Our process tools pump their chambers through 150 mm vacuum lines. Each line needs a motorized butterfly valve that throttles the flow to hold chamber pressure and also shuts the line off.

1. Volume is 200 valves a year. Aim for a works cost of 2,800 euros or less. The control electronics stand in the tool's cabinet (230 V) and are not part of this order.
2. The valve is bolted between two JIS B 2290 flanges of size 150A: 235 mm outside, eight 12 mm holes on 210 mm. Its upper face carries the standard ring groove (175 to 185 mm, 3 mm deep) and its lower face is flat. Face to face it may take 30 mm. The pipes are at least 155 mm in bore and straight for 100 mm on each side.
3. Length from the far flange edge to the end of the drive: at most 560 mm. The drive must fit a channel 180 mm wide and 140 mm high, measured along the pipe.
4. Mass: at most 14 kg.
5. It must hold any angle from 0 to 90 degrees, make a full stroke within 2 s, and know its angle at power-up without a search run.
6. The angle must be readable on the valve in 15 degree steps, with the power off.
7. A control fault must not carry the disc more than 2 degrees past either end. A shut valve must stay shut when power fails.
8. Pressure runs from atmosphere to 1e-5 Pa. The shut valve bears 1 bar from either side and opens against it, even after standing dry.
9. Leak rate: below 1e-8 Pa m³/s across the shut disc and 1e-9 to the outside.
10. Open conductance: at least 1,200 l/s for nitrogen, molecular flow.
11. The line is baked with the valve body at 150 °C and the air round the drive at up to 40 °C.
12. Life: 400,000 strokes, with seal changes. The seals to the outside must be changeable with the valve in its line.

---

**What one bar does to a 150 mm disc**

The shut disc carries π/4 × 150² mm² × 0.101 N/mm² = 1.8 kN, from either side. That load sizes the shaft and its supports. The second case is breaking away a ring that has stood dry under that load. I estimate 36 to 45 N m for this and up to 24 N m for running against 1 bar, both to be tested. The third is the bake: 150 °C on the body, next to a motor that wants to stay cool.

**An unbroken seal, and a shaft that stays out of it**

| Choice | Option | Result |
|---|---|---|
| Disc on shaft | Shaft in the seal's plane | The shaft interrupts the ring twice, at the places hardest to seal |
| | **Shaft above the seal's plane** | The ring is a full circle |
| Shaft support | Far bush and outboard bearings only | 706 N × 71 mm = 50 N m at the last screw hole, about 430 MPa before the hole's stress concentration |
| | **A bush on each side of the bore** | 891 N × 26 mm = 23 N m, about 200 MPa |
| Drive | Right-angle gearbox | 148 mm of reducer and motor plus half an 88 mm head is 192 mm across the shaft; the channel is 180 by 140 |
| | **In line with the shaft** | 503.5 mm overall |
| Shaft seal | Magnetic-fluid feedthrough | A costly bought unit, with a magnet to keep cool in the bake |
| | **Two O-rings in series** | Catalogue rings; the cost aim decides |

The seal's plane lies 9.6 mm below the shaft's axis, and the axis lies 1 mm beside the bore's centre. The disc's rising edge therefore moves outward at about 7 degrees to the bore. The lead-in above the seat opens at 10 degrees, so squeeze falls there as the valve opens. Next to the shaft the ring rises slowly and goes on rubbing lightly throughout the stroke.

The ring has a 3.45 mm cord on a 144.1 mm root in a 150 mm seat. It has 2.95 mm of room, a squeeze of 14.5 percent. The groove's mouth is 3.1 mm, narrower than the cord, so neither gas flow nor friction pulls the ring out. The lower lip is a separate clamp ring, so that plain tools reach the hollows behind both lips.

**Fitting seals, bush and ring groove into 26 mm**

The seal sleeve is 22 mm across. With 2 mm of steel above and below it, the body is 26 mm thick, inside the 30 allowed. The flange's ring groove reaches out to a radius of 92.5 mm, so the sleeve's seat starts at 94. The near bush does lie under the groove; its 18 mm seat leaves 1.0 mm below the groove's floor. The far shaft bore is blind and cannot leak outward.

**Shaft and disc joint**

The shaft is 15 mm across, with a flat for the disc and five M5 screws. At a screw hole the section modulus is about 117 mm³, which gives the 200 MPa above. With torque and the hole's concentration I estimate about 410 MPa when a dry ring breaks away, so the bar is cold-drawn 304 with 500 MPa yield.

The screws' preload carries the torque. At 4.5 N m each gives about 4.5 N m / (0.2 × 5 mm) = 4.5 kN. Five of them, less 1.8 kN of air load, act over the flat's 6 mm half-width: about 124 N m before the disc tips, if all share alike, against the 60 N m to which the amplifier is to be limited. The screw next to the drive takes most, though, and alone holds (4.5 − 0.36) kN × 6 mm = 25 N m.

**Torque and speed from one ratio**

A 200 W servo motor gives 0.64 N m rated and 1.9 peak. At 50:1 and about 94 percent efficiency that is 30 and 89 N m. At 25:1 the rated torque would be 15 N m, too little for running. At 100:1 the peak would be 179 N m, above the reducer's 130. The encoder is absolute over many turns, so no search run is needed.

**Keeping the bake out of the drive**

The aluminium neck stands off the body on two glass-epoxy pads, 8 mm thick. Its saddle has a 119 mm radius, 1.5 mm clear of the flanges. Together the pads pass only 2 × 482 mm² × 0.3 W/(m K) / 8 mm = 0.04 W/K; the screws, dowels, sleeve, shaft and air gap pass more. I estimate 90 °C at the bearings and 70 °C at the reducer.

**Pieces for 200 a year**

This volume pays for no dies or moulds, so everything is cut from stock or bought.

| Piece | Material | Process | What it asks |
|---|---|---|---|
| Body | 304 | Turned from a forged ring, milled, bored | Both shaft seats reached from one side |
| Disc, clamp ring | 304 | Turned, drilled | Split groove; metal left under blind holes |
| Shaft | 304, cold drawn | Turned, milled, stress relieved, ground | Chamfered ends for the O-rings |
| Seal sleeve | 304 | Turned | Bore and outside in one chucking |
| Bushes | PEEK | Turned | Slip fits, so a bake doesn't close the bore |
| Heat pads | G10 laminate, bought in grade G11 for 180 °C | Milled | Equal thickness |
| Neck, side plates, reducer plate, stop bridge | 6061-T6, anodised | Milled from plate | Round inside corners; seats masked |
| Covers, scale, pointer | 5052-H32, anodised | Laser cut; covers bent | Holes clear of bends |
| Scale carrier | S235, blackened | Laser cut, tapped | Enough thread in thin sheet |
| Stop arm | C45, blackened | Milled, broached | A keyway that runs through |

Motor, reducer, jaw coupling, two 6902 bearings, O-rings, key, circlips, dowels and screws are bought. The vacuum side is 304, 316 (disc screws), PEEK and FKM, with a film of vacuum grease. Disc and clamp screws are vented.

**Order of assembly**

1. Bushes, shaft, neck dowels and pads go onto the body, then the sleeve with its O-rings, the circlips and the bearings. The neck slides over them.
2. The disc, with ring and clamp ring, goes in from below. Its ring centres it while the five screws are tightened.
3. Scale, key, stop arm with pointer, and stop bridge follow.
4. Side plates, reducer plate, reducer with coupling, and motor come next. Stops are set, the disc screws are tightened again after the first strokes, and the covers close the box.

For new shaft seals the drive, stop bridge, arm and key come off and the neck, with the side plates still on it, slides back off the bearings. With circlips and bearings off too, the sleeve is drawn out by its collar while the body stays in the line.

**Check against the brief**

| Need | Verdict |
|---|---|
| 1 Cost | Not costed; quotes are needed before release. O-ring shaft seals, catalogue drive parts and no tooling serve it |
| 2 Flanges, 30 mm | Met: 26 mm, standard faces; the turning disc, 151 mm over its ring, reaches 64 mm into pipes 155 mm in bore and straight for 100 |
| 3 Room | Met: 503.5 mm long, of 560; drive 160 wide and 124 high over scale and screw heads |
| 4 Mass, 14 kg | Met by calculation: 12.7 kg |
| 5 Angle and stroke | Stroke and power-up met: 3,000 rpm / 50 turns 90 degrees in 0.25 s, leaving 1.75 s for ramps; absolute encoder. Holding to be tested: 30 N m rated against an estimated 24 |
| 6 Readout | Met: seven ticks, 15 degrees apart, with a mechanical pointer. Bare ticks wouldn't show from which end to count, so each has its figure engraved outside it, from 0 at the shut end to 90 |
| 7 Overtravel; power failure | Stops stand 1 degree past each end; a full-speed run into them is to be tested. Staying shut: to be tested; air on the 1 mm offset gives 1.8 N m against the ring's friction |
| 8 Pressure range, 1 bar and opening | To be tested; the shaft has about 1.2 on yield at breakaway |
| 9 Leak rates | To be tested with helium |
| 10 Conductance | To be tested; (177 − 33) cm² × 11.8 l/s per cm² × 0.85 ≈ 1,440 l/s, before losses along the open disc, which a molecular-flow calculation must add first |
| 11 Bake | To be tested, once the estimated temperatures are checked against the drive parts' data sheets |
| 12 Life; seals in line | Life to be tested; shaft and sleeve seals change in the line: met |

These weak spots remain:

- The shaft's margin at the first screw hole is slim, and its fatigue over 400,000 strokes must be worked out before release. A thicker shaft would need a thicker body; 4 mm is left for that.
- The disc screw next to the drive takes most of the torque and would tire early if its preload were lost. Hence the second tightening. Its share is still to be calculated; above 25 N m the joint needs more preload or a wider flat there.
- There is no brake or spring, so gas flow can move a throttling disc when power fails. The buyer is to be asked whether it may; if not, the motor needs a brake.
- A new disc ring means taking the valve out of the line, as the brief allows.
- Only 1.0 mm of steel parts the flange groove from the near bush. How far it bends under the flange's ring has to be found; a thicker body would stiffen it.

design.py (build123d, millimetres) builds the pieces and their assembly, and ends with product, the parts list, where each made piece names the folder of its shop programs. Its other words: bodies: what moves as one, the first standing still; joins: how the copies of a body hold; joints: a tree, each at 0 in the pose drawn; holds_by: the pair that keeps a setting, or hand, or load; flexible: thin and springy; stops: copies that meet at the end of a range; couples: gears, screws, belts and cables; order: each copy with the way it comes from, and how far; show: about six seconds of the product at work; stands: false if it is held, hung or bolted down; mounted: what a wall, door or bench holds; part_of: the larger machine; yearly: how many are made in a year; spec: the ratings, loads, sizes and flows of such a product. Part 1 of 2:

FILE: design.py
"""Servo-driven vacuum butterfly valve, size 150A, shut. The shaft runs along x; *_X is a distance from the bore's axis."""
import math

from build123d import *


# Fasteners
CAP = {5: (8.5, 4), 6: (10, 5), 8: (13, 6)}  # ISO 4762: head, key
CLEAR = {3: 3.4, 5: 5.5, 6: 6.6, 8: 9}
COUNTERBORE = {6: 11, 8: 14}
PAN_D, PAN_H = 5.6, 2.4  # ISO 7045 M3
SUNK_D, SUNK_HEAD = 6.3, 5.5  # ISO 7046 M3: countersink, head
WASHER_D, WASHER_T = {3: 5.6, 5: 8.8, 8: 12.7}, {3: 1, 5: 1.6, 8: 2}  # DIN 7980
PLAIN_D, PLAIN_BORE, PLAIN_T = 9, 5.3, 1  # ISO 7092 M5
DOWEL_D, DOWEL_L, DOWEL_DEEP = 5, 16, 8.5  # ISO 2338, shut in between two blind holes
EDGE, REAM_STOCK = 0.5, 0.3

# Body: JIS B 2290 150A, grooved face (VG) above, flat face (VF) below
BODY_D, BODY_T, BORE = 235, 26, 150
BOLT_CIRCLE, BOLT_HOLE, BOLTS = 210, 12, 8
GROOVE_IN, GROOVE_OUT, GROOVE_DEEP = 175, 185, 3  # milled, then its floor is ring-lapped to Ra 0.4 with a circular lay
SEAT_H, LEAD_IN = 3.6, 10  # the taper runs down to the ring's plane, so that the squeeze falls as the disc opens
FITTING_H, FITTING_LEAD = 2, 20  # ramp over which the disc and its ring are fitted from below
FITTING_R = BORE / 2 + FITTING_H * math.tan(math.radians(FITTING_LEAD))
MOUTH_R = BORE / 2 + (BODY_T - SEAT_H) * math.tan(math.radians(LEAD_IN))
OFFSET = 1  # the shaft lies beside the bore's centre; past 12 degrees the ring touches its seat only next to the shaft
THROAT, FAR_FLOOR_X = 16, -90  # one reamed line through both walls, blind at the far end
FLAT_X = 112  # flat that takes the neck
NECK_SCREWS, NECK_TAP, NECK_SCREW_X = [(-23, 0), (23, 0)], 14, 130  # M8
NECK_DOWELS = [(-30, 8), (30, 8)]  # take the drive's torque back into the body
PAD_Y, PAD_W, PAD_H, PAD_T, PAD_R = 23.5, 23, 25, 8, 3  # two pads on the flat keep a bake's heat from the drive
PAD_DOWEL_HOLE = 5.2
POCKET_X = FLAT_X + PAD_T

# Disc
DISC_D, DISC_T = 149.6, 8.5  # thickness
DISC_DROP = 4.5  # shaft's axis to the disc
RING_ROOT, RING_DROP = 144.1, 5.1  # a sliding seal: 14.5% squeeze when shut, under 16% all through the stroke
RING_TOP, RING_MOUTH, LIP_R = 3.6, 3.1, 0.2  # the groove is undercut behind both lips, so that its mouth holds the ring captive
HOLLOW_D, HOLLOW_AT, UNDERCUT = 3, 73.6, 0.3  # behind the upper lip
CLAMP_D, CLAMP_LOW_D, CLAMP_BORE, CLAMP_T = 148.9, 148.3, 128, 2  # the lower lip is a ring of its own, tapered to swing clear
CRADLE_AT, CRADLE_FLOOR = 72.8, 0.8  # hollow behind the lower lip
LIP_H = DISC_T - RING_TOP - RING_MOUTH
CLAMP_CIRCLE, CLAMP_SCREWS, CLAMP_TAP, CLAMP_DRILL = 136, 8, 4.8, 5.6  # blind M3
RING_CORD = 3.45  # a ring 140 x 3.5, stretched 3% onto the root
VENT_D, VENT_R, VENT_DEEP = 2, 71.5, 3.8  # the hole goes down into the groove and vents it
DISC_SCREWS = [30 * k for k in range(-2, 3)]
DISC_SCREW_L, DISC_TAP, DISC_DRILL = 18, 6.3, 7.5  # blind M5, entered by 5.1

# Shaft, bushes and seals
SHAFT_D, JOURNAL_D = 15, 12
RUN_FIT, SLIP_FIT = 0.06, 0.02
SPOT_D, SCREW_SEAT = 10, 5.8  # spot faces, and their height over the axis, where the shaft is wider than a washer
BUSH_X, FAR_BUSH_L, NEAR_BUSH_L, NEAR_BUSH_D = 79, 11, 14.5, 18  # the sleeve shuts the near bush in
SHAFT_X = (-89, 189)
SHOULDER_X = -BUSH_X + 1  # shuts the far bush in
DISC_FLAT = BORE + 1
SLEEVE_D, SLEEVE_BORE, SLEEVE_X, SLEEVE_L = 22, 15.2, 94, 30
COLLAR_L, COLLAR_RECESS = 3.5, 1.5  # the sleeve's collar centres the neck, backs the bearings and is the grip to draw it by
BLEED_DEEP = 0.5  # flats on the journals, square to the load, vent the rooms behind both bushes
BLEEDS = [(JOURNAL_D, SHAFT_X[0], SHOULDER_X), (SHAFT_D, BUSH_X - 2, SLEEVE_X)]
SEAL_CORD, SEAL_GROOVE, SEAL_W, SEALS_AT = 2.4, 19, 3.2, (3.5, 14)  # JIS B 2401 P15, 15% squeeze, vacuum grease between
STATIC_CORD, STATIC_ROOT, STATIC_W, STATIC_AT = 2, 19, 2.7, 9  # 25% squeeze
BEARING_D, BEARING_W, END_PLAY = 28, 7, 0.1  # two 6902, which the neck slides over
BEARING_X = SLEEVE_X + SLEEVE_L
CLIP_X = BEARING_X + 2 * BEARING_W
CLIP_GROOVE, CLIP_SLOT, CLIP_T = 14.3, 1.1, 1  # DIN 471
KEY_W, KEY_L, KEY_X, KEY_FLOOR, KEY_ROOF = 5, 45, 164.5, 4.5, 9.8  # DIN 6885

# Drive box
BOX_W, BOX_H, WAIST_H = 160, 118, 60
NECK_X, BOX_X, STEP_X, PLATE_X, REDUCER_X = 97, 140, 181, 218, 238
NECK_H, SADDLE_R = 72, 119  # an air gap parts the saddle from the body and both pipe flanges
POCKET_W, POCKET_H, POCKET_R = 72, 32, 5  # seat of the pads in the saddle
ABUTMENT_D = 25  # shoulder and collar bear on the outer rings only
SIDE_T = 20
SIDE_Y = (BOX_W - SIDE_T) / 2
SIDE_DOWELS = [(-SIDE_Y, 0), (SIDE_Y, 0)]  # at both ends of the side plates: they keep the reducer on the shaft's axis
SIDE_SCREW_Z, SIDE_SCREW_X, SIDE_TAP = 20, 105, 12  # M6 through the neck
PLATE_T = REDUCER_X - PLATE_X
PLATE_SCREW_Z, PLATE_SINK, PLATE_TAP = 45, 8.5, 16
STEP_CHAMFER = 1  # clears the cover's bend
SHEET = 1.5
BEND_R = SHEET
COVER_X, COVER_GAP = 142, 0.3
COVER_SCREWS = [(161, WAIST_H / 2), (199, BOX_H / 2)]
COVER_HOLE, PAN_TAP = 3.6, 6
NOTCH_W, NOTCH_X, SCALE_GAP = 80, 148.5, 0.8
AXIS_Z = BOX_H / 2 + PAN_H

# Indicator and stops
TRAVEL = 90
OVERRUN = 1  # the stops stand so far beyond shut and open; the ring still seals there
SCALE_W, SCALE_H, SCALE_T, SCALE_R, SCALE_Z = 100, 30, 2, 3, 33
SCALE_SCREWS = [(-45, 38), (45, 38)]
CARRIER_T, CARRIER_H, CARRIER_Z, CARRIER_ARCH = 3, 24, 19, 27
CARRIER_SCREWS = [(-45, 24), (45, 24)]
SCALE_X = BOX_X + CARRIER_T
TICK_IN, TICK_OUT, TICK_W, TICK_DEEP, TICK_STEP = 50, 56, 0.3, 0.3, 15
TICKS = range(-TRAVEL // 2, TRAVEL // 2 + 1, TICK_STEP)
FIGURE_AT, FIGURE_SIZE = 61, 3.5  # upright, clear of the scale's edge and its screws
POINTER_R, POINTER_W, POINTER_SHOULDER, POINTER_TIP = 49, 24, 22, 0.5
POINTER_HOLE = 21  # passes over the key
POINTER_SCREWS = [(-7, 20), (7, 20)]
POINTER_X = SCALE_X + SCALE_T + 0.5  # the gap is set by sliding the stop arm on its key
ARM_X, ARM_T, HUB_R, ARM_R, ARM_FILLET = POINTER_X + SHEET, 20, 15, 27, 4.5
ARM_LOBE = 135  # turn from the arm's y to the middle of its quadrant
BRIDGE_W, BRIDGE_T, BRIDGE_TOP, BRIDGE_H, BRIDGE_R = 100, 17, -3, 18, 16
BRIDGE_SCREWS = [(-40, -12), (40, -12)]  # M6
BRIDGE_DOWELS = [(-31.5, -12), (31.5, -12)]  # take the thrust on the stops
BRIDGE_TAP = 15
STOP_Y, STOP_X, STOP_L, STOP_TIP = 23, 151, 25, 4.8
STOP_Z = -(STOP_Y + STOP_TIP / 2) * math.tan(math.radians(OVERRUN))
COUPLING_X, COUPLING_D, COUPLING_L, COUPLING_HUB = 169, 55, 58, 20
JAWS, JAW_H, JAW_BORE, SPIDER_T, SPIDER_EYE = 4, 16, 38, 14, 27

# Reducer and motor
RATIO = 50
REDUCER_SQ, REDUCER_FLANGE, REDUCER_BOLTS, REDUCER_D, REDUCER_L = 88, 11, 105, 85, 72
RING_GEAR_L = 8  # from the flange to the seam in the case
SPIGOT_D, SPIGOT_H, OUTPUT_D, OUTPUT_L = 80, 10, 22, 48
OUTPUT_KEY, OUTPUT_KEY_L, OUTPUT_ROOF = 6, 18, 13.8  # DIN 6885, within the coupling's hub
CUTAWAY_L, CUTAWAY_TOP, PLUG_AT, PLUG_D, PLUG_DEEP = 25, 10, (-10, 60), 16, 4
CASE_BOLTS, MOTOR_TAP = 76, 12
MOTOR_X = REDUCER_X + REDUCER_L
MOTOR_SQ, MOTOR_FLANGE, MOTOR_BOLTS, STATOR_L, SHIELD_L, MOTOR_L = 60, 8, 70, 47, 51, 76
MOTOR_SPIGOT, MOTOR_SHAFT_D, MOTOR_SHAFT_L = 50, 14, 30
ENCODER_SCREWS = [(i * a, j * b) for a, b in ((16, 26), (26, 16)) for i in (-1, 1) for j in (-1, 1)]
ENCODER_FOOT, ENCODER_TAP, FLUTES, CAP_BEVEL = 55, 8, 38, 1.5
SOCKETS = [((0, 35), 26, 9, (4, 1)), ((-5, 66), 16, 4, (3, 3))]  # place, width, height, pins: U, V, W and earth; encoder

UP, DOWN = (Align.CENTER, Align.CENTER, Align.MIN), (Align.CENTER, Align.CENTER, Align.MAX)
PITCH = {3: 0.5, 4: 0.7, 5: 0.8, 6: 1, 8: 1.25}
TAP_DRILL = {3: 2.5, 4: 3.3, 5: 4.2, 6: 5, 8: 6.8}


def on_circle(d, count):
    """Evenly spaced places that straddle the axes."""
    return [(d / 2 * math.cos(a), d / 2 * math.sin(a)) for a in (math.tau * (k + 0.5) / count for k in range(count))]


def drill_depth(m, deep):
    return deep + 3 * PITCH[m]


def tapped(m, deep, drilled=None):
    """A blind tapped hole, down from z = 0."""
    with BuildPart(mode=Mode.PRIVATE) as hole:
        Cylinder(m / 2, deep, align=DOWN)
        Cylinder(TAP_DRILL[m] / 2, drilled or drill_depth(m, deep), align=DOWN)
    return hole.part


def reamed():
    """A blind dowel hole, down from z = 0."""
    with BuildPart(mode=Mode.PRIVATE) as hole:
        Cylinder(DOWEL_D / 2, DOWEL_DEEP, align=DOWN)
        Cylinder((DOWEL_D - REAM_STOCK) / 2, DOWEL_DEEP + 1, align=DOWN)
    return hole.part


def make_body():
    top, thread, seat = BODY_T / 2, tapped(8, NECK_TAP), reamed()
    side = Plane.YZ.shift_origin((0, OFFSET, 0))
    with BuildPart() as body:
        with BuildSketch(Plane.XZ) as section:
            Polygon((FITTING_R, -top), (BODY_D / 2, -top), (BODY_D / 2, top), (MOUTH_R, top),
                    (BORE / 2, SEAT_H - top), (BORE / 2, FITTING_H - top), align=None)
            chamfer(section.vertices().sort_by(Axis.X)[-3:], EDGE)
        revolve()
        with BuildSketch(Plane.XY.offset(top)):
            Circle(GROOVE_OUT / 2)
            Circle(GROOVE_IN / 2, mode=Mode.SUBTRACT)
        extrude(amount=-GROOVE_DEEP, mode=Mode.SUBTRACT)
        with Locations(Plane.XY.offset(top)), Locations(on_circle(BOLT_CIRCLE, BOLTS)):
            CounterSinkHole(BOLT_HOLE / 2, BOLT_HOLE / 2 + EDGE, counter_sink_angle=90)
        with Locations(side.offset(FLAT_X)):
            Box(BODY_D, BODY_T, BODY_T, align=UP, mode=Mode.SUBTRACT)
            Cone(SLEEVE_D / 2, SLEEVE_D / 2 + math.tan(math.radians(30)), 1, align=DOWN, mode=Mode.SUBTRACT)  # lead-in for the O-ring
        for d, floor in (THROAT - REAM_STOCK, FAR_FLOOR_X - 1), (THROAT, FAR_FLOOR_X), (NEAR_BUSH_D, BUSH_X), (SLEEVE_D, SLEEVE_X):
            with Locations(side.offset(floor)):
                Cylinder(d / 2, BODY_D, align=UP, mode=Mode.SUBTRACT)
        with Locations(side.offset(FLAT_X)), Locations(NECK_SCREWS):
            add(thread, mode=Mode.SUBTRACT)
        with Locations(side.offset(FLAT_X)), Locations(NECK_DOWELS):
            add(seat, mode=Mode.SUBTRACT)
    return body.part


def make_disc():
    m3, m5 = tapped(3, CLAMP_TAP, CLAMP_DRILL), tapped(5, DISC_TAP, DISC_DRILL)
    spigot, root, rim, rebate = CLAMP_BORE / 2 - RUN_FIT, RING_ROOT / 2, DISC_D / 2, CLAMP_T - DISC_T
    with BuildPart() as disc:
        with BuildSketch(Plane.XZ) as section:
            Polygon((0, 0), (0, -DISC_T), (spigot, -DISC_T), (spigot, rebate), (root, rebate), (root, -RING_TOP), (rim, -RING_TOP), (rim, 0), align=None)
            fillet([section.vertices().sort_by_distance(edge)[0] for edge in ((root, rebate), (rim, -RING_TOP))], LIP_R)
            with Locations((HOLLOW_AT, UNDERCUT - RING_TOP - HOLLOW_D / 2)):
                Circle(HOLLOW_D / 2, mode=Mode.SUBTRACT)
        revolve()
        with Locations([(x, OFFSET) for x in DISC_SCREWS]):
            add(m5, mode=Mode.SUBTRACT)
        with Locations(Pos(Z=rebate) * Rot(X=180)), Locations(on_circle(CLAMP_CIRCLE, CLAMP_SCREWS)):
            add(m3, mode=Mode.SUBTRACT)
        with Locations((0, VENT_R)):
            Hole(VENT_D / 2, VENT_DEEP)
    return disc.part


def make_clamp_ring():
    bore = CLAMP_BORE / 2
    with BuildPart() as ring:
        with BuildSketch(Plane.XZ):
            Polygon((bore, 0), (CLAMP_LOW_D / 2, 0), (CLAMP_D / 2, LIP_H), (CRADLE_AT, LIP_H), (CRADLE_AT, CLAMP_T),
                    (bore + EDGE, CLAMP_T), (bore, CLAMP_T - EDGE), align=None)
            with Locations((CRADLE_AT, CRADLE_FLOOR + HOLLOW_D / 2)):
                Circle(HOLLOW_D / 2, mode=Mode.SUBTRACT)
        revolve()
        with Locations(Rot(X=180)), Locations(on_circle(CLAMP_CIRCLE, CLAMP_SCREWS)):
            CounterSinkHole(COVER_HOLE / 2, SUNK_D / 2, counter_sink_angle=90)
    return ring.part


def make_shaft():
    steps = [(JOURNAL_D - RUN_FIT, SHAFT_X[0], SHOULDER_X), (SHAFT_D - RUN_FIT, SHOULDER_X, BEARING_X - CLIP_SLOT),
             (CLIP_GROOVE, BEARING_X - CLIP_SLOT, CLIP_X + CLIP_SLOT), (SHAFT_D, BEARING_X, CLIP_X),
             (SHAFT_D - SLIP_FIT, CLIP_X + CLIP_SLOT, SHAFT_X[1])]
    with BuildPart() as shaft:
        for d, start, end in steps:
            with Locations(Plane.YZ.offset(start)):
                Cylinder(d / 2, end - start, align=UP)
        rims = shaft.edges().filter_by(GeomType.CIRCLE).sort_by(Axis.X)
        chamfer([rims[0], rims[-1]], 2 * EDGE)
        with Locations((0, 0, -DISC_DROP)):
            Box(DISC_FLAT, SHAFT_D, SHAFT_D, align=DOWN, mode=Mode.SUBTRACT)
        for d, start, end in BLEEDS:
            with Locations((start, d / 2 - BLEED_DEEP)):
                Box(end - start, d, d, align=(Align.MIN, Align.MIN, Align.CENTER), mode=Mode.SUBTRACT)
        with BuildSketch(Plane((KEY_X, 0, -KEY_FLOOR))):
            SlotOverall(KEY_L, KEY_W)
        extrude(amount=-KEY_W, mode=Mode.SUBTRACT)
        with Locations([(x, 0, SHAFT_D / 2) for x in DISC_SCREWS]):
            CounterBoreHole(CLEAR[5] / 2, SPOT_D / 2, SHAFT_D / 2 - SCREW_SEAT)
    return shaft.part


def bush(bore, seat, length):
    """A slip fit in its seat, so that the bore stays open when the body is baked."""
    with BuildPart() as part:
        Cylinder(seat / 2 - SLIP_FIT, length, align=UP)
        chamfer(part.edges().sort_by(Axis.Z)[0], EDGE)
        Hole(bore / 2)
    return part.part


def make_far_bush():
    return bush(JOURNAL_D, THROAT, FAR_BUSH_L)


def make_near_bush():
    return bush(SHAFT_D, NEAR_BUSH_D, NEAR_BUSH_L)


def make_seal_sleeve():
    with BuildPart() as sleeve:
        Cylinder(SLEEVE_D / 2 - SLIP_FIT, SLEEVE_L, align=UP)
        with Locations((0, 0, SLEEVE_L)):
            Cylinder(BEARING_D / 2 - SLIP_FIT, COLLAR_L, align=DOWN)
            CounterBoreHole(SLEEVE_BORE / 2, ABUTMENT_D / 2, COLLAR_RECESS)
        chamfer(sleeve.edges().group_by(Axis.Z)[0], EDGE)
        with BuildSketch(Plane.XY.offset(STATIC_AT)):
            Circle(SLEEVE_D / 2)
            Circle(STATIC_ROOT / 2, mode=Mode.SUBTRACT)
        extrude(amount=STATIC_W / 2, both=True, mode=Mode.SUBTRACT)
        with Locations([(0, 0, z) for z in SEALS_AT]):
            Cylinder(SEAL_GROOVE / 2, SEAL_W, mode=Mode.SUBTRACT)
    return sleeve.part


def make_heat_pad():
    with BuildPart() as pad:
        with BuildSketch(), Locations((PAD_Y, 0)):
            RectangleRounded(PAD_W, PAD_H, PAD_R)
        extrude(amount=PAD_T)
        for place, d in (NECK_SCREWS[1], CLEAR[8]), (NECK_DOWELS[1], PAD_DOWEL_HOLE):
            with Locations(place):
                Hole(d / 2)
    return pad.part


def neck_plan():
    with BuildSketch(mode=Mode.PRIVATE) as plan:
        with Locations((NECK_X, 0)):
            Rectangle(BOX_X - NECK_X, BOX_W, align=(Align.MIN, Align.CENTER))
        with Locations((0, -OFFSET)):
            Circle(SADDLE_R, mode=Mode.SUBTRACT)
    return plan.sketch


def make_neck():
    """Its origin is where the shaft passes the bore's axis."""
    plan, m3, m6, seat = neck_plan(), tapped(3, PAN_TAP), tapped(6, BRIDGE_TAP), reamed()
    floor = Plane((POCKET_X, 0, 0), (0, -1, 0), (-1, 0, 0))
    with BuildPart() as neck:
        extrude(plan, NECK_H / 2, both=True)
        chamfer(neck.edges().group_by(Axis.Z)[0] + neck.edges().group_by(Axis.Z)[-1], EDGE)
        with BuildSketch(floor):
            RectangleRounded(POCKET_W, POCKET_H, POCKET_R)
        extrude(amount=PAD_T, mode=Mode.SUBTRACT)
        with Locations(floor):
            CounterBoreHole(ABUTMENT_D / 2, BEARING_D / 2, CLIP_X + END_PLAY - POCKET_X)
            Cone(BEARING_D / 2, BEARING_D / 2 + EDGE, EDGE, align=DOWN, mode=Mode.SUBTRACT)
            with Locations(NECK_DOWELS):
                add(seat, mode=Mode.SUBTRACT)
        with Locations(Plane.YZ.offset(BOX_X)):
            with Locations(NECK_SCREWS):
                CounterBoreHole(CLEAR[8] / 2, COUNTERBORE[8] / 2, BOX_X - NECK_SCREW_X)
            for places, hole in (BRIDGE_SCREWS, m6), (BRIDGE_DOWELS + SIDE_DOWELS, seat), (CARRIER_SCREWS, m3):
                with Locations(places):
                    add(hole, mode=Mode.SUBTRACT)
        with Locations(Plane.ZY.offset(-NECK_X)), GridLocations(2 * SIDE_SCREW_Z, 2 * SIDE_Y, 2, 2):
            CounterBoreHole(CLEAR[6] / 2, COUNTERBORE[6] / 2, SIDE_SCREW_X - NECK_X)
    return neck.part


def make_side_plate():
    """Its origin is the middle of the end that bears on the neck."""
    start = (Align.MIN, Align.CENTER, Align.CENTER)
    m3, m6, m8, seat = tapped(3, PAN_TAP), tapped(6, SIDE_TAP), tapped(8, PLATE_TAP), reamed()
    with BuildPart() as plate:
        with Locations((STEP_X - BOX_X, 0)):
            Box(PLATE_X - STEP_X, SIDE_T, BOX_H - 2 * SHEET, align=start)
        chamfer(plate.edges().filter_by(Axis.Y).group_by(Axis.X)[0], STEP_CHAMFER)
        Box(STEP_X - BOX_X, SIDE_T, WAIST_H - 2 * SHEET, align=start)
        with Locations([(x - BOX_X, 0, z - SHEET) for x, z in COVER_SCREWS]):
            add(m3, mode=Mode.SUBTRACT)
        with Locations(Plane.ZY * Pos(SIDE_SCREW_Z, 0)):
            add(m6, mode=Mode.SUBTRACT)
        with Locations(Plane.YZ * Pos(0, PLATE_SCREW_Z, PLATE_X - BOX_X)):
            add(m8, mode=Mode.SUBTRACT)
        split(bisect_by=Plane.XY)
        mirror(about=Plane.XY)
        with Locations(Plane.ZY, Plane.YZ.offset(PLATE_X - BOX_X)):
            add(seat, mode=Mode.SUBTRACT)
    return plate.part


def make_reducer_plate():
    seat = reamed()
    with BuildPart() as plate:
        Box(BOX_W, BOX_H, PLATE_T, align=DOWN)
        Hole(SPIGOT_D / 2)
        chamfer(plate.edges().group_by(Axis.Z)[0] + plate.edges().group_by(Axis.Z)[-1], EDGE)
        with GridLocations(2 * SIDE_Y, 2 * PLATE_SCREW_Z, 2, 2):
            CounterBoreHole(CLEAR[8] / 2, COUNTERBORE[8] / 2, PLATE_SINK)
        with Locations(on_circle(REDUCER_BOLTS, 4)):
            Hole(8 / 2)
        with Locations(Pos(Z=-PLATE_T) * Rot(X=180)), Locations(SIDE_DOWELS):
            add(seat, mode=Mode.SUBTRACT)
    return plate.part


def make_bottom_cover():
    """Both covers have the neck's origin and are drawn above the shaft."""
    low, high, end = WAIST_H / 2, BOX_H / 2, PLATE_X - COVER_GAP
    with BuildPart() as cover:
        with BuildSketch(Plane.XZ) as section:
            Polygon((COVER_X, low - SHEET), (STEP_X, low - SHEET), (STEP_X, high - SHEET), (end, high - SHEET),
                    (end, high), (STEP_X - SHEET, high), (STEP_X - SHEET, low), (COVER_X, low), align=None)
            for inside, outside in ((STEP_X - SHEET, low), (STEP_X, low - SHEET)), ((STEP_X, high - SHEET), (STEP_X - SHEET, high)):
                fillet(section.vertices().sort_by_distance(inside)[0], BEND_R)
                fillet(section.vertices().sort_by_distance(outside)[0], BEND_R + SHEET)
        extrude(amount=BOX_W / 2, both=True)
        with Locations([(x, y, z) for x, z in COVER_SCREWS for y in (-SIDE_Y, SIDE_Y)]):
            Hole(COVER_HOLE / 2)
    return cover.part


def make_top_cover():
    plain = make_bottom_cover()
    with BuildPart() as cover:
        add(plain)
        with BuildSketch(Plane((BOX_X, 0, WAIST_H / 2))):
            Rectangle(2 * (NOTCH_X - BOX_X), NOTCH_W)  # the pointer's slot
            Rectangle(2 * (CARRIER_T + SCALE_T + SCALE_GAP), SCALE_W + 2 * SCALE_GAP)  # lifts past the scale
        extrude(amount=-SHEET, mode=Mode.SUBTRACT)
    return cover.part


def make_scale_carrier():
    with BuildPart() as carrier:
        with BuildSketch():
            with Locations((0, CARRIER_Z + CARRIER_H / 2)):
                RectangleRounded(SCALE_W, CARRIER_H, SCALE_R)
            Circle(CARRIER_ARCH, mode=Mode.SUBTRACT)  # clears the pointer's screws
        extrude(amount=CARRIER_T)
        with Locations(CARRIER_SCREWS):
            Hole(CLEAR[3] / 2)
        with Locations(SCALE_SCREWS):
            Hole(3 / 2)
    return carrier.part


def make_scale():
    with BuildPart() as plate:
        with BuildSketch(Plane((0, SCALE_Z + SCALE_H / 2, 0))):
            RectangleRounded(SCALE_W, SCALE_H, SCALE_R)
        extrude(amount=SCALE_T)
        with Locations([(y, z, SCALE_T) for y, z in SCALE_SCREWS]):
            CounterSinkHole(COVER_HOLE / 2, SUNK_D / 2, counter_sink_angle=90)
        with Locations([Rot(Z=a) * Pos(0, (TICK_IN + TICK_OUT) / 2, SCALE_T) for a in TICKS]):
            Box(TICK_W, TICK_OUT - TICK_IN, TICK_DEEP, align=DOWN, mode=Mode.SUBTRACT)
        with BuildSketch(Plane.XY.offset(SCALE_T)):
            for a in TICKS:  # the pointer stands at the first figure, 0, when the valve is shut
                with Locations(Rot(Z=a) * Pos(0, FIGURE_AT) * Rot(Z=-a)):
                    Text(str(TRAVEL // 2 - a), FIGURE_SIZE, align=(Align.CENTER, Align.CENTER))
        extrude(amount=-TICK_DEEP, mode=Mode.SUBTRACT)
    return plate.part


def make_pointer():
    half = POINTER_W / 2
    with BuildPart() as pointer:
        with BuildSketch() as blade:
            Polygon((half, 0), (half, POINTER_SHOULDER), (0, POINTER_R), (-half, POINTER_SHOULDER), (-half, 0), align=None)
            fillet(blade.vertices().sort_by(Axis.Y)[-1], POINTER_TIP)
            Circle(HUB_R)
            Circle(POINTER_HOLE / 2, mode=Mode.SUBTRACT)
            with Locations(POINTER_SCREWS):
                Circle(CLEAR[3] / 2, mode=Mode.SUBTRACT)
        extrude(amount=SHEET)
    return pointer.part


def make_stop_arm():
    """A keyed hub with a quadrant, whose two flanks meet the stop screws."""
    thread = tapped(3, PAN_TAP)
    with BuildPart() as arm:
        with BuildSketch() as outline:
            Circle(ARM_R)
            Rectangle(ARM_R, ARM_R, align=Align.MAX, mode=Mode.INTERSECT)
            Circle(HUB_R)
            fillet(outline.vertices().sort_by_distance((-HUB_R / 2, -HUB_R / 2))[:2], ARM_FILLET)
            Circle(SHAFT_D / 2, mode=Mode.SUBTRACT)
            Rectangle(KEY_ROOF, KEY_W, align=(Align.MIN, Align.CENTER), mode=Mode.SUBTRACT)
        extrude(amount=ARM_T)
        with Locations(Rot(Z=ARM_LOBE) * Rot(Y=180)), Locations(POINTER_SCREWS):
            add(thread, mode=Mode.SUBTRACT)
        with Locations(Plane.YZ * Pos(0, ARM_T / 2)):
            Cylinder(4 / 2, ARM_R, align=UP, mode=Mode.SUBTRACT)  # set screw over the key
    return arm.part


def make_stop_bridge():
    seat = reamed()
    with BuildPart() as bridge:
        with BuildSketch():
            with Locations((0, BRIDGE_TOP - BRIDGE_H / 2)):
                Rectangle(BRIDGE_W, BRIDGE_H)
            Circle(BRIDGE_R, mode=Mode.SUBTRACT)
        extrude(amount=BRIDGE_T)
        with Locations(BRIDGE_SCREWS):
            Hole(CLEAR[6] / 2)
        with Locations(BRIDGE_DOWELS), Locations(Rot(X=180)):
            add(seat, mode=Mode.SUBTRACT)
        with Locations([Plane.XZ * Pos(y, STOP_X - BOX_X) for y in (-STOP_Y, STOP_Y)]):
            Hole(6 / 2)
    return bridge.part


# Bought units: z runs from the mounting face toward the encoder
def make_reducer():
    with BuildPart() as case:
        with BuildSketch():
            RectangleRounded(REDUCER_SQ, REDUCER_SQ, 6)
            with Locations(on_circle(REDUCER_BOLTS, 4)):
                Circle(CLEAR[8] / 2, mode=Mode.SUBTRACT)
        extrude(amount=REDUCER_FLANGE)
        Cylinder(SPIGOT_D / 2, SPIGOT_H, align=DOWN)
        Cylinder(REDUCER_D / 2, REDUCER_L, align=UP)
        chamfer(case.edges().sort_by(Axis.Z)[-1], 1)
        with Locations((0, 0, REDUCER_FLANGE)):
            Cone(REDUCER_SQ / 2 - EDGE, REDUCER_D / 2 + EDGE, RING_GEAR_L, align=UP)  # shoulder of the ring gear
        with Locations((-MOTOR_SQ / 2, CUTAWAY_TOP, REDUCER_L)):
            Box(MOTOR_SQ, MOTOR_SQ, CUTAWAY_L, align=Align.MAX, mode=Mode.SUBTRACT)  # way to the clamp hub
        with Locations(Plane.YZ * Pos(*PLUG_AT, -MOTOR_SQ / 2)):
            Hole(PLUG_D / 2, PLUG_DEEP)
        for x, y in on_circle(CASE_BOLTS, 8):  # sunk case screws
            with Locations((x, y, REDUCER_L - CUTAWAY_L * (x < -MOTOR_SQ / 2 and y < 0))):
                Hole(3.2, 4)
                with Locations((0, 0, -EDGE)):
                    Cylinder(2.75, 4, align=DOWN)
                    Hole(1.4, 2)
        with Locations((0, 0, REDUCER_L)):
            CounterBoreHole(14, MOTOR_SPIGOT / 2, 4, MOTOR_SHAFT_L + 3)
            with Locations(on_circle(MOTOR_BOLTS, 4)):
                Hole(5 / 2, MOTOR_TAP)
        Hole(OUTPUT_D / 2 + 0.1, 27)
    return case.part


def make_reducer_shaft():
    with BuildPart() as shaft:
        with Locations((0, 0, -OUTPUT_L)):
            Cylinder(OUTPUT_D / 2, OUTPUT_L + 25, align=UP)
        chamfer(shaft.edges().sort_by(Axis.Z)[0], 1)
        with Locations((OUTPUT_D / 2 - 0.5, 0, -SPIGOT_H - 3)):
            Box(OUTPUT_KEY, OUTPUT_KEY, OUTPUT_KEY_L, align=DOWN)
    return shaft.part


def make_reducer_hub():
    with BuildPart() as hub:
        with Locations((0, 0, REDUCER_L - 6)):
            Cylinder(13.7, MOTOR_SHAFT_L - 3.3, align=DOWN)
            Hole(MOTOR_SHAFT_D / 2, MOTOR_SHAFT_L - 5)
            Box(1, MOTOR_SHAFT_D, 16, align=(Align.CENTER, Align.MAX, Align.MAX), mode=Mode.SUBTRACT)  # clamp slit
        with Locations(Location((-3, *PLUG_AT), (0, -90, 0))):  # clamp screw, behind the plug
            Cylinder(2.8, MOTOR_SHAFT_D, align=UP, mode=Mode.SUBTRACT)
            Cylinder(2.4, 2.5, align=UP)
    return hub.part


def make_reducer_plug():
    with BuildPart() as plug:
        Cylinder(10.5, 1.5, align=UP)
        fillet(plug.edges().sort_by(Axis.Z)[-1], 1)
        Cylinder(PLUG_D / 2, PLUG_DEEP, align=DOWN)
    return plug.part


def make_motor_flange():
    with BuildPart() as flange:
        with BuildSketch():
            RectangleRounded(MOTOR_SQ, MOTOR_SQ, 4)
        extrude(amount=MOTOR_FLANGE)
        Cylinder(MOTOR_SPIGOT / 2, 3, align=DOWN)
        with Locations(on_circle(MOTOR_BOLTS, 4)):
            Hole(CLEAR[5] / 2)
        Hole(MOTOR_SHAFT_D / 2 + 0.1)
    return flange.part


def make_motor():
    with BuildPart() as motor:
        for size, start, end in (MOTOR_SQ, MOTOR_FLANGE, STATOR_L), (MOTOR_SQ - 1, STATOR_L, SHIELD_L), (MOTOR_SQ, SHIELD_L, MOTOR_L):
            with BuildSketch(Plane.XY.offset(start)) as section:  # stator, end shield, encoder cap
                Rectangle(size, size)
                with GridLocations(MOTOR_SQ, MOTOR_SQ, 2, 2):
                    RectangleRounded(21, 21, 5, mode=Mode.SUBTRACT)
            extrude(amount=end - start)
        chamfer(motor.edges().group_by(Axis.Z)[-1], CAP_BEVEL)
        with BuildSketch(Plane.XY.offset(ENCODER_FOOT)):  # flutes for the cap's screws
            with GridLocations(FLUTES, MOTOR_SQ, 2, 2):
                RectangleRounded(13, 15, 3)
            with GridLocations(MOTOR_SQ, FLUTES, 2, 2):
                RectangleRounded(15, 13, 3)
        extrude(amount=MOTOR_L, mode=Mode.SUBTRACT)
        for at, wide, proud, pins in SOCKETS:  # the amplifier's two cables plug in here
            with Locations(Plane.YZ * Pos(*at, MOTOR_SQ / 2 + proud)):
                Box(wide, 18, proud + 2, align=DOWN)
                Box(wide - 4, 12, 4, align=DOWN, mode=Mode.SUBTRACT)
                with Locations((0, 0, -1)), GridLocations(3.5, 3.5, *pins):
                    Cylinder(0.6, 3, align=DOWN)
        with Locations([(x, y, ENCODER_FOOT) for x, y in ENCODER_SCREWS]):
            Hole(3 / 2, ENCODER_TAP)
        Hole(MOTOR_SHAFT_D / 2 + 0.1, SHIELD_L)
    return motor.part


def make_motor_shaft():
    with BuildPart() as shaft:
        with Locations((0, 0, -MOTOR_SHAFT_L)):
            Cylinder(MOTOR_SHAFT_D / 2, MOTOR_SHAFT_L + STATOR_L, align=UP)
        chamfer(shaft.edges().sort_by(Axis.Z)[0], EDGE)
    return shaft.part


def jaws(count, start, bore):
    """Sectors of a ring, as wide as a jaw of the coupling."""
    half = COUPLING_D * math.tan(math.pi / (4 * JAWS))
    with BuildSketch(mode=Mode.PRIVATE) as sectors:
        with PolarLocations(0, count, start):
            Polygon((0, 0), (COUPLING_D, -half), (COUPLING_D, half), align=None)
        Circle(COUPLING_D / 2, mode=Mode.INTERSECT)
        Circle(bore / 2, mode=Mode.SUBTRACT)
    return sectors.sketch


def make_coupling_hub(bore, key, roof, first_jaw):
    claws = jaws(JAWS, first_jaw, JAW_BORE)
    with BuildPart() as hub:
        Cylinder(COUPLING_D / 2, COUPLING_HUB, align=UP)
        extrude(claws, COUPLING_HUB + JAW_H)
        Hole(bore / 2)
        Box(roof, key, COUPLING_HUB, align=(Align.MIN, Align.CENTER, Align.MIN), mode=Mode.SUBTRACT)
        Box(1, COUPLING_D, COUPLING_HUB - 4, align=(Align.CENTER, Align.MIN, Align.MIN), mode=Mode.SUBTRACT)  # clamp slit
        with Locations(Location((-9, 18.5, 8), (0, -90, 0))):  # clamp screw
            Cylinder(5.5, COUPLING_D, align=UP, mode=Mode.SUBTRACT)
            Cylinder(5, 5, align=UP)
    return hub.part


def make_coupling_spider():
    teeth = jaws(2 * JAWS, 90 / JAWS, SPIDER_EYE)
    with BuildPart() as spider:
        Cylinder(JAW_BORE / 2 - EDGE, SPIDER_T)
        Hole(SPIDER_EYE / 2)
        extrude(teeth, SPIDER_T / 2, both=True)
    return spider.part


# Standard parts
def make_cap_screw(m, length, vent=0):
    head, key = CAP[m]
    with BuildPart() as screw:
        Cylinder(head / 2, m, align=UP)
        chamfer(screw.edges().sort_by(Axis.Z)[-1], m / 12)
        Cylinder(m / 2, length, align=DOWN)
        with BuildSketch(Plane.XY.offset(m)):
            RegularPolygon(key / 2, 6, major_radius=False)
        extrude(amount=-0.55 * m, mode=Mode.SUBTRACT)
        if vent:
            Hole(vent / 2)
    return screw.part


def make_pan_screw(length):
    with BuildPart() as screw:
        Cylinder(PAN_D / 2, PAN_H, align=UP)
        fillet(screw.edges().sort_by(Axis.Z)[-1], 1.2)
        Cylinder(3 / 2, length, align=DOWN)
        with Locations((0, 0, PAN_H)), PolarLocations(0, 2, angular_range=180):
            Box(3, 0.7, 1.4, align=DOWN, mode=Mode.SUBTRACT)
    return screw.part


def make_sunk_screw(length, vent=0):
    with BuildPart() as screw:
        Cone(0, SUNK_D / 2, SUNK_D / 2, align=DOWN)
        Cylinder(SUNK_HEAD / 2, SUNK_D, align=DOWN, mode=Mode.INTERSECT)
        Cylinder(3 / 2, length, align=DOWN)
        with PolarLocations(0, 2, angular_range=180):
            Box(3, 0.7, 1, align=DOWN, mode=Mode.SUBTRACT)
        if vent:
            Hole(vent / 2)
    return screw.part


def make_set_screw(m, length):
    with BuildPart() as screw:
        Cylinder(m / 2, length, align=DOWN)
        chamfer(screw.edges().sort_by(Axis.Z)[0], m / 10)
        with BuildSketch():
            RegularPolygon(m / 4, 6, major_radius=False)
        extrude(amount=-m / 2, mode=Mode.SUBTRACT)
    return screw.part


def make_lock_nut():
    with BuildPart() as nut:
        with BuildSketch():
            RegularPolygon(5, 6, major_radius=False, rotation=30)
            Circle(3, mode=Mode.SUBTRACT)
        extrude(amount=3)
    return nut.part


def make_spring_washer(m):
    r, thick = WASHER_D[m] / 2, WASHER_T[m]
    with BuildPart() as washer:
        Cylinder(r, thick, align=UP)
        Hole((m + 0.1) / 2)
        with Locations(Location((r, 0, thick / 2), (30, 0, 0))):  # the slanting split
            Box(r, 0.12 * thick + 0.1, 4 * thick, mode=Mode.SUBTRACT)
    return washer.part


def make_o_ring(bore, cord):
    with BuildPart() as ring:
        Torus((bore + cord) / 2, cord / 2)
    return ring.part


def make_ring(bore, outside, width):
    with BuildPart() as ring:
        Cylinder(outside / 2, width, align=UP)
        Hole(bore / 2)
    return ring.part


def make_circlip(bore, outside, thick, lugs_at, lug):
    with BuildPart() as clip:
        with BuildSketch():
            Circle(outside / 2)
            Circle(bore / 2, mode=Mode.SUBTRACT)
            Rectangle(outside, 1.4 * lug, align=(Align.MIN, Align.CENTER), mode=Mode.SUBTRACT)
            with PolarLocations(lugs_at, 2, -20, 80):
                Circle(lug / 2)
                Circle(lug / 4, mode=Mode.SUBTRACT)
        extrude(amount=thick)
    return clip.part


def make_dowel(length=DOWEL_L):
    with BuildPart() as dowel:
        Cylinder(DOWEL_D / 2, length, align=UP)
        chamfer(dowel.edges().filter_by(GeomType.CIRCLE), EDGE)
    return dowel.part


def make_key():
    with BuildPart() as key:
        with BuildSketch():
            SlotOverall(KEY_L, KEY_W)
        extrude(amount=KEY_W)
    return key.part


def upright(x=0, y=0, z=0, over=False):
    """A place measured from the shaft's axis; over turns the piece upside down."""
    return Location((x, y, AXIS_Z + z), (180 * over, 0, 0))


def axial(x, y=0, z=0, turn=0, back=False):
    """The same, with the piece's z along the shaft and its y up; back points it at the body."""
    return upright(x, y, z) * Plane.YZ.location * Rot(0, 180 * back, turn)

if __name__ == "__main__":
    pan_screw, clamp_screw, side_plate, m8x25 = make_pan_screw(6), make_sunk_screw(6, vent=0.8), make_side_plate(), make_cap_screw(8, 25)
    sides, bearings = (-SIDE_Y, SIDE_Y), (BEARING_X, BEARING_X + BEARING_W)
    assembly = Compound(children=[
        upright(0, -OFFSET) * make_body(),  # Body-1
        axial(FAR_FLOOR_X) * make_far_bush(),  # Far bush-1
        axial(BUSH_X) * make_near_bush(),  # Near bush-1
        upright() * make_shaft(),  # Shaft-1
        upright(0, -OFFSET, -DISC_DROP) * make_disc(),  # Disc-1
        upright(0, -OFFSET, -DISC_DROP - RING_DROP) * make_o_ring(RING_ROOT, RING_CORD),  # Disc O-ring-1
        upright(0, -OFFSET, -DISC_DROP - DISC_T) * make_clamp_ring(),  # Clamp ring-1
        *[upright(x, y - OFFSET, -DISC_DROP - DISC_T, over=True) * clamp_screw for x, y in on_circle(CLAMP_CIRCLE, CLAMP_SCREWS)],  # Clamp screw
        *[upright(x, 0, SCREW_SEAT) * make_ring(PLAIN_BORE, PLAIN_D, PLAIN_T) for x in DISC_SCREWS],  # Plain washer
        *[upright(x, 0, SCREW_SEAT + PLAIN_T) * make_spring_washer(5) for x in DISC_SCREWS],  # Disc washer
        *[upright(x, 0, SCREW_SEAT + PLAIN_T + WASHER_T[5]) * make_cap_screw(5, DISC_SCREW_L, vent=1.2) for x in DISC_SCREWS],  # Disc screw
        axial(SLEEVE_X) * make_seal_sleeve(),  # Seal sleeve-1
        *[axial(SLEEVE_X + at) * make_o_ring(14.8, SEAL_CORD) for at in SEALS_AT],  # Shaft O-ring
        axial(SLEEVE_X + STATIC_AT) * make_o_ring(STATIC_ROOT, STATIC_CORD),  # Sleeve O-ring-1
        *[axial(FLAT_X - DOWEL_L / 2, y, z) * make_dowel(DOWEL_L + PAD_T) for y, z in NECK_DOWELS],  # Neck dowel
        *[place * make_heat_pad() for place in (axial(POCKET_X, back=True), axial(FLAT_X))],  # Heat pad
        upright() * make_neck(),  # Neck-1
        *[axial(NECK_SCREW_X, y, z) * make_cap_screw(8, 30) for y, z in NECK_SCREWS],  # Neck screw
        *[axial(x) * make_ring(SHAFT_D, 19.2, BEARING_W) for x in bearings],  # Bearing inner ring
        *[axial(x) * make_ring(19.6, BEARING_D, BEARING_W) for x in bearings],  # Bearing outer ring
        *[axial(x) * make_circlip(CLIP_GROOVE, 18.7, CLIP_T, 9, 3.5) for x in (BEARING_X - CLIP_T, CLIP_X)],  # Shaft circlip
        upright(KEY_X, 0, -KEY_FLOOR, over=True) * make_key(),  # Key-1
        axial(ARM_X, turn=-90) * make_stop_arm(),  # Stop arm-1
        upright(ARM_X + ARM_T / 2, 0, -KEY_FLOOR - KEY_W - 5, over=True) * make_set_screw(4, 5),  # Set screw-1
        axial(POINTER_X, turn=TRAVEL / 2) * make_pointer(),  # Pointer-1
        *[axial(POINTER_X, turn=-TRAVEL / 2, back=True) * Pos(at) * make_spring_washer(3) for at in POINTER_SCREWS],  # Pointer washer
        *[axial(POINTER_X - WASHER_T[3], turn=-TRAVEL / 2, back=True) * Pos(at) * pan_screw for at in POINTER_SCREWS],  # Pointer screw
        *[axial(BOX_X - DOWEL_L / 2, y, z) * make_dowel() for y, z in BRIDGE_DOWELS],  # Bridge dowel
        axial(BOX_X) * make_stop_bridge(),  # Stop bridge-1
        *[axial(BOX_X + BRIDGE_T, y, z) * make_cap_screw(6, 30) for y, z in BRIDGE_SCREWS],  # Bridge screw
        *[upright(STOP_X, y, STOP_Z - STOP_L, over=True) * make_set_screw(6, STOP_L) for y in (-STOP_Y, STOP_Y)],  # Stop screw
        *[upright(STOP_X, y, BRIDGE_TOP - BRIDGE_H, over=True) * make_lock_nut() for y in (-STOP_Y, STOP_Y)],  # Lock nut
        axial(COUPLING_X, turn=-90) * make_coupling_hub(SHAFT_D, KEY_W, KEY_ROOF, 0),  # Coupling-1
        axial(COUPLING_X + COUPLING_L / 2) * make_coupling_spider(),  # Coupling spider-1
        axial(COUPLING_X + COUPLING_L, turn=-90, back=True) * make_coupling_hub(OUTPUT_D, OUTPUT_KEY, OUTPUT_ROOF, 180 / JAWS),  # Coupling drive hub-1
        *[axial(x - DOWEL_L / 2, y, z) * make_dowel() for x in (BOX_X, PLATE_X) for y, z in SIDE_DOWELS],  # Side dowel
        *[upright(BOX_X, y) * side_plate for y in sides],  # Side plate
        *[axial(SIDE_SCREW_X, y, z, back=True) * make_cap_screw(6, 45) for y in sides for z in (-SIDE_SCREW_Z, SIDE_SCREW_Z)],  # Side screw
        axial(REDUCER_X) * make_reducer_plate(),  # Reducer plate-1
        *[axial(REDUCER_X - PLATE_SINK, y, z) * m8x25 for y in sides for z in (-PLATE_SCREW_Z, PLATE_SCREW_Z)],  # Plate screw
        axial(REDUCER_X) * make_reducer(),  # Reducer-1
        axial(REDUCER_X, turn=-90) * make_reducer_shaft(),  # Reducer shaft-1
        axial(REDUCER_X) * make_reducer_hub(),  # Reducer hub-1
        upright(REDUCER_X + PLUG_AT[1], -MOTOR_SQ / 2, PLUG_AT[0]) * Rot(X=90) * make_reducer_plug(),  # Reducer plug-1
        *[axial(REDUCER_X + REDUCER_FLANGE, y, z) * make_spring_washer(8) for y, z in on_circle(REDUCER_BOLTS, 4)],  # Reducer washer
        *[axial(REDUCER_X + REDUCER_FLANGE + WASHER_T[8], y, z) * m8x25 for y, z in on_circle(REDUCER_BOLTS, 4)],  # Reducer screw
        axial(MOTOR_X) * make_motor(),  # Motor-1
        axial(MOTOR_X) * make_motor_flange(),  # Motor flange-1
        axial(MOTOR_X) * make_motor_shaft(),  # Motor shaft-1
        *[axial(MOTOR_X + ENCODER_FOOT, y, z) * pan_screw for y, z in ENCODER_SCREWS],  # Encoder screw
        *[axial(MOTOR_X + MOTOR_FLANGE, y, z) * make_spring_washer(5) for y, z in on_circle(MOTOR_BOLTS, 4)],  # Motor washer
        *[axial(MOTOR_X + MOTOR_FLANGE + WASHER_T[5], y, z) * make_cap_screw(5, 20) for y, z in on_circle(MOTOR_BOLTS, 4)],  # Motor screw
        upright() * make_top_cover(),  # Top cover-1
        upright(over=True) * make_bottom_cover(),  # Bottom cover-1
        *[upright(over=over) * Pos(x, y, z) * pan_screw for over in (False, True) for x, z in COVER_SCREWS for y in sides],  # Cover screw
        axial(BOX_X) * make_scale_carrier(),  # Scale carrier-1
        *[axial(SCALE_X, y, z) * make_pan_screw(8) for y, z in CARRIER_SCREWS],  # Carrier screw
        axial(SCALE_X) * make_scale(),  # Scale-1
        *[axial(SCALE_X + SCALE_T, y, z) * make_sunk_screw(5) for y, z in SCALE_SCREWS],  # Scale screw
    ])


def copies(name, last, first=1):
    return [f"{name}-{k}" for k in range(first, last + 1)]


def put(names, way, travel):
    return {"put": [names] if isinstance(names, str) else names, "from": way, "travel": travel}


def made(folder, material, finish):
    return {"folder": folder, "material": material, "finish": finish}


def fastener(name):
    return {"bought": name, "material": STAINLESS, "finish": "stainless steel"}


def sunk_screw(name, length):
    return {**fastener(f"{name} ISO 7046 M3x{length}"), "grams": 0.3,
            "threads": [{"male": True, "d": 3, "pitch": PITCH[3], "from": [0, 0, -1.65], "to": [0, 0, -length]}]}


def o_ring(size):
    return {"bought": f"ORING {size}", "material": "rubber FKM", "finish": "black rubber"}


def threads(m, places, z, deep):
    return [{"male": False, "d": m, "pitch": PITCH[m], "from": [x, y, z], "to": [x, y, z - deep]} for x, y in places]


STAINLESS, ALUMINIUM, ALUMINIUM_SHEET = "stainless steel 304", "aluminium 6061-T6", "aluminium 5052-H32"
LAMINATE, BLACK = "G10 laminate", "black anodised"
REDUCER = f"planetary servo gearbox {REDUCER_SQ}, ratio {RATIO}, 130 N m, with clamp hub for a 60 motor"
MOTOR = "AC servo motor 60 flange with multi-turn absolute encoder, 230 V, 0.2 kW, 3000 rpm, 0.64 N m, peak 1.9"
COUPLING = f"backlash-free jaw coupling 24 compact, {COUPLING_D} x {COUPLING_L}, 75 N m, peak 150, spider 64 Shore D, keyed clamp hubs, bores 15 and 22"
DRIVE_SIDE, BODY_SIDE, ABOVE, BELOW = [1, 0, 0], [-1, 0, 0], [0, 0, 1], [0, 0, -1]
UPPER_PORT, LOWER_PORT = [0, -OFFSET, AXIS_Z + BODY_T / 2], [0, -OFFSET, AXIS_Z - BODY_T / 2]
ON_DISC = ["Disc-1", "Disc O-ring-1", "Clamp ring-1", *copies("Clamp screw", CLAMP_SCREWS),
           *copies("Disc screw", 5), *copies("Disc washer", 5), *copies("Plain washer", 5)]
IN_VACUUM = ["Body-1", "Shaft-1", "Far bush-1", "Near bush-1", "Seal sleeve-1", "Sleeve O-ring-1", "Shaft O-ring-1", *ON_DISC]

product = {
    "name": "Servo-driven vacuum butterfly valve 150A",
    "yearly": 200,
    "pieces": {
        "Body": made("body", STAINLESS, "stainless steel"),
        "Disc": made("disc", STAINLESS, "stainless steel"),
        "Clamp ring": made("clamp_ring", STAINLESS, "stainless steel"),
        "Shaft": made("shaft", STAINLESS, "stainless steel"),  # cold-drawn bar, EN 10088-3 1.4301+C800, yield 500 MPa
        "Seal sleeve": made("seal_sleeve", STAINLESS, "stainless steel"),
        "Far bush": made("far_bush", "PEEK", "#b9a688 plastic"),
        "Near bush": made("near_bush", "PEEK", "#b9a688 plastic"),
        "Heat pad": made("heat_pad", LAMINATE, "#9aa66e plastic"),  # glass epoxy of grade G11, for 180 C
        "Neck": made("neck", ALUMINIUM, BLACK),
        "Side plate": made("side_plate", ALUMINIUM, BLACK),
        "Reducer plate": made("reducer_plate", ALUMINIUM, BLACK),
        "Top cover": made("top_cover", ALUMINIUM_SHEET, "aluminium"),  # covers and scale are clear anodised
        "Bottom cover": made("bottom_cover", ALUMINIUM_SHEET, "aluminium"),
        "Scale": made("scale", ALUMINIUM_SHEET, "aluminium"),
        "Scale carrier": made("scale_carrier", "mild steel S235", "blackened steel"),
        "Pointer": made("pointer", ALUMINIUM_SHEET, BLACK),
        "Stop arm": made("stop_arm", "steel C45", "blackened steel"),
        "Stop bridge": made("stop_bridge", ALUMINIUM, BLACK),
        "Reducer": {"bought": REDUCER, "material": "steel and aluminium", "finish": "aluminium", "grams": 1900,
                    "threads": threads(5, on_circle(MOTOR_BOLTS, 4), REDUCER_L, MOTOR_TAP)},
        "Reducer shaft": {"bought": REDUCER, "material": "alloy steel 42CrMo4", "finish": "steel", "grams": 290},
        "Reducer hub": {"bought": REDUCER, "material": "steel", "finish": "steel", "grams": 90},
        "Reducer plug": {"bought": REDUCER, "material": "rubber NBR", "finish": "black rubber", "grams": 2},
        "Motor": {"bought": MOTOR, "material": "aluminium and steel", "finish": "#353238 paint", "grams": 710,
                  "threads": threads(3, ENCODER_SCREWS, ENCODER_FOOT, ENCODER_TAP)},
        "Motor flange": {"bought": MOTOR, "material": "aluminium", "finish": "aluminium", "grams": 80},
        "Motor shaft": {"bought": MOTOR, "material": "steel C45", "finish": "steel", "grams": 120},
        "Coupling": {"bought": COUPLING, "material": "aluminium 7075-T6", "finish": "aluminium", "grams": 140},
        "Coupling spider": {"bought": COUPLING, "material": "polyurethane rubber", "finish": "green", "grams": 20},
        "Coupling drive hub": {"bought": COUPLING, "material": "aluminium 7075-T6", "finish": "aluminium", "grams": 130},
        "Bearing inner ring": {"bought": "BEARING 6902"},  # a push fit between circlips, so that it comes off for new seals
        "Bearing outer ring": {"bought": "BEARING 6902"},
        "Shaft circlip": {"bought": "shaft circlip DIN 471 15 x 1, groove 14.3 x 1.1", "material": "spring steel",
                          "finish": "blackened steel", "grams": 0.7, "flexible": True},
        "Key": {"bought": f"parallel key DIN6885 A 5 x 5 x {KEY_L}, steel C45", "material": "steel C45", "finish": "bright steel", "grams": 9},
        "Disc O-ring": o_ring("140x3.5"),
        "Shaft O-ring": o_ring("14.8x2.4"),
        "Sleeve O-ring": o_ring("19x2"),
        "Disc screw": {**fastener(f"vented socket cap screw M5x{DISC_SCREW_L}, class A4-80"), "material": "stainless steel 316", "grams": 4,
                       "threads": [{"male": True, "d": 5, "pitch": PITCH[5], "from": [0, 0, 0], "to": [0, 0, -DISC_SCREW_L]}]},
        "Clamp screw": sunk_screw("vented countersunk cross-recess screw", 6),
        "Scale screw": sunk_screw("countersunk cross-recess screw", 5),
        "Neck screw": fastener("ISO4762 M8x30"),
        "Side screw": fastener("ISO4762 M6x45"),
        "Plate screw": fastener("ISO4762 M8x25"),
        "Reducer screw": fastener("ISO4762 M8x25"),
        "Motor screw": fastener("ISO4762 M5x20"),
        "Bridge screw": fastener("ISO4762 M6x30"),
        "Cover screw": fastener("ISO7045 M3x6"),
        "Carrier screw": fastener("ISO7045 M3x8"),
        "Pointer screw": fastener("ISO7045 M3x6"),
        "Encoder screw": fastener("ISO7045 M3x6"),  # these come fitted to the motor
        "Set screw": fastener("ISO4026 M4x5"),  # with threadlocker, as are all screws on the air side that have no spring washer or lock nut
        "Stop screw": fastener("ISO4026 M6x25"),
        "Lock nut": fastener("ISO4035 M6"),
        "Neck dowel": fastener("ISO2338 5x24"),
        "Side dowel": fastener("ISO2338 5x16"),
        "Bridge dowel": fastener("ISO2338 5x16"),
        "Pointer washer": {**fastener("stainless spring lock washer M3, DIN 7980"), "grams": 0.1},
        "Disc washer": {**fastener("stainless spring lock washer M5, DIN 7980"), "grams": 0.4},
        "Plain washer": {**fastener("stainless small plain washer M5, ISO 7092"), "grams": 0.3},
        "Motor washer": {**fastener("stainless spring lock washer M5, DIN 7980"), "grams": 0.4},
        "Reducer washer": {**fastener("stainless spring lock washer M8, DIN 7980"), "grams": 1},
    },
    "bodies": {
        "frame": ["Body-1"],  # the bushes float and may creep round with the shaft
        "disc": ["Shaft-1", *ON_DISC, *copies("Bearing inner ring", 2), *copies("Shaft circlip", 2), "Key-1", "Stop arm-1", "Set screw-1",
                 "Pointer-1", *copies("Pointer washer", 2), *copies("Pointer screw", 2),
                 "Coupling-1", "Coupling spider-1", "Coupling drive hub-1", "Reducer shaft-1"],
        "rotor": ["Motor shaft-1", "Reducer hub-1"],
    },
    "joins": [
        ["Coupling-1", "Shaft-1", "clamp"], ["Coupling drive hub-1", "Reducer shaft-1", "clamp"], ["Reducer hub-1", "Motor shaft-1", "clamp"],
    ],
    "joints": [
        {"name": "motor", "type": "hinge", "on": "frame", "moves": "rotor", "at": [MOTOR_X, 0, AXIS_Z], "axis": BODY_SIDE,
         "range": [-OVERRUN * RATIO, (TRAVEL + OVERRUN) * RATIO]},
        # Without power the ring in its seat keeps the valve shut; a throttling angle is held by the servo
        {"name": "valve", "type": "hinge", "on": "frame", "moves": "disc", "at": [BEARING_X, 0, AXIS_Z], "axis": BODY_SIDE,
         "range": [-OVERRUN, TRAVEL + OVERRUN], "holds_by": ["Disc O-ring-1", "Body-1"]},
    ],
    "couples": [{"follows": "valve", "drive": "motor", "ratio": 1 / RATIO, "between": ["Reducer shaft-1", "Reducer hub-1"]}],
    "stops": [{"joint": "valve", "at": -OVERRUN, "between": ["Stop arm-1", "Stop screw-1"]},
              {"joint": "valve", "at": TRAVEL + OVERRUN, "between": ["Stop arm-1", "Stop screw-2"]}],
    "order": [
        {"put": ["Body-1"]},
        put("Far bush-1", DRIVE_SIDE, 30),
        put("Near bush-1", DRIVE_SIDE, 50),
        put("Shaft-1", DRIVE_SIDE, 220),
        put(copies("Neck dowel", 2), DRIVE_SIDE, 20),
        put(copies("Heat pad", 2), DRIVE_SIDE, 30),
        {"group": "seal", "steps": [{"put": ["Seal sleeve-1"]}, put("Shaft O-ring-1", BODY_SIDE, 15), put("Shaft O-ring-2", DRIVE_SIDE, 20),
                                    put("Sleeve O-ring-1", BODY_SIDE, 10)]},
        put("@seal", DRIVE_SIDE, 100),  # greased, with keyway and circlip grooves taped over
        put("Shaft circlip-1", DRIVE_SIDE, 70),
        put(["Bearing inner ring-1", "Bearing outer ring-1"], DRIVE_SIDE, 70),
        put(["Bearing inner ring-2", "Bearing outer ring-2"], DRIVE_SIDE, 70),
        put("Shaft circlip-2", DRIVE_SIDE, 60),
        put("Neck-1", DRIVE_SIDE, 100),  # it slides off again and leaves bearings and sleeve in the open, with the valve still in its line
        put(copies("Neck screw", 2), DRIVE_SIDE, 60),
        {"group": "disc", "steps": [{"put": ["Disc-1"]}, put("Disc O-ring-1", BELOW, 10), put("Clamp ring-1", BELOW, 10),
                                    put(copies("Clamp screw", CLAMP_SCREWS), BELOW, 15)]},
        put("@disc", BELOW, 30),
        put(copies("Plain washer", 5), ABOVE, 15),
        put(copies("Disc washer", 5), ABOVE, 15),
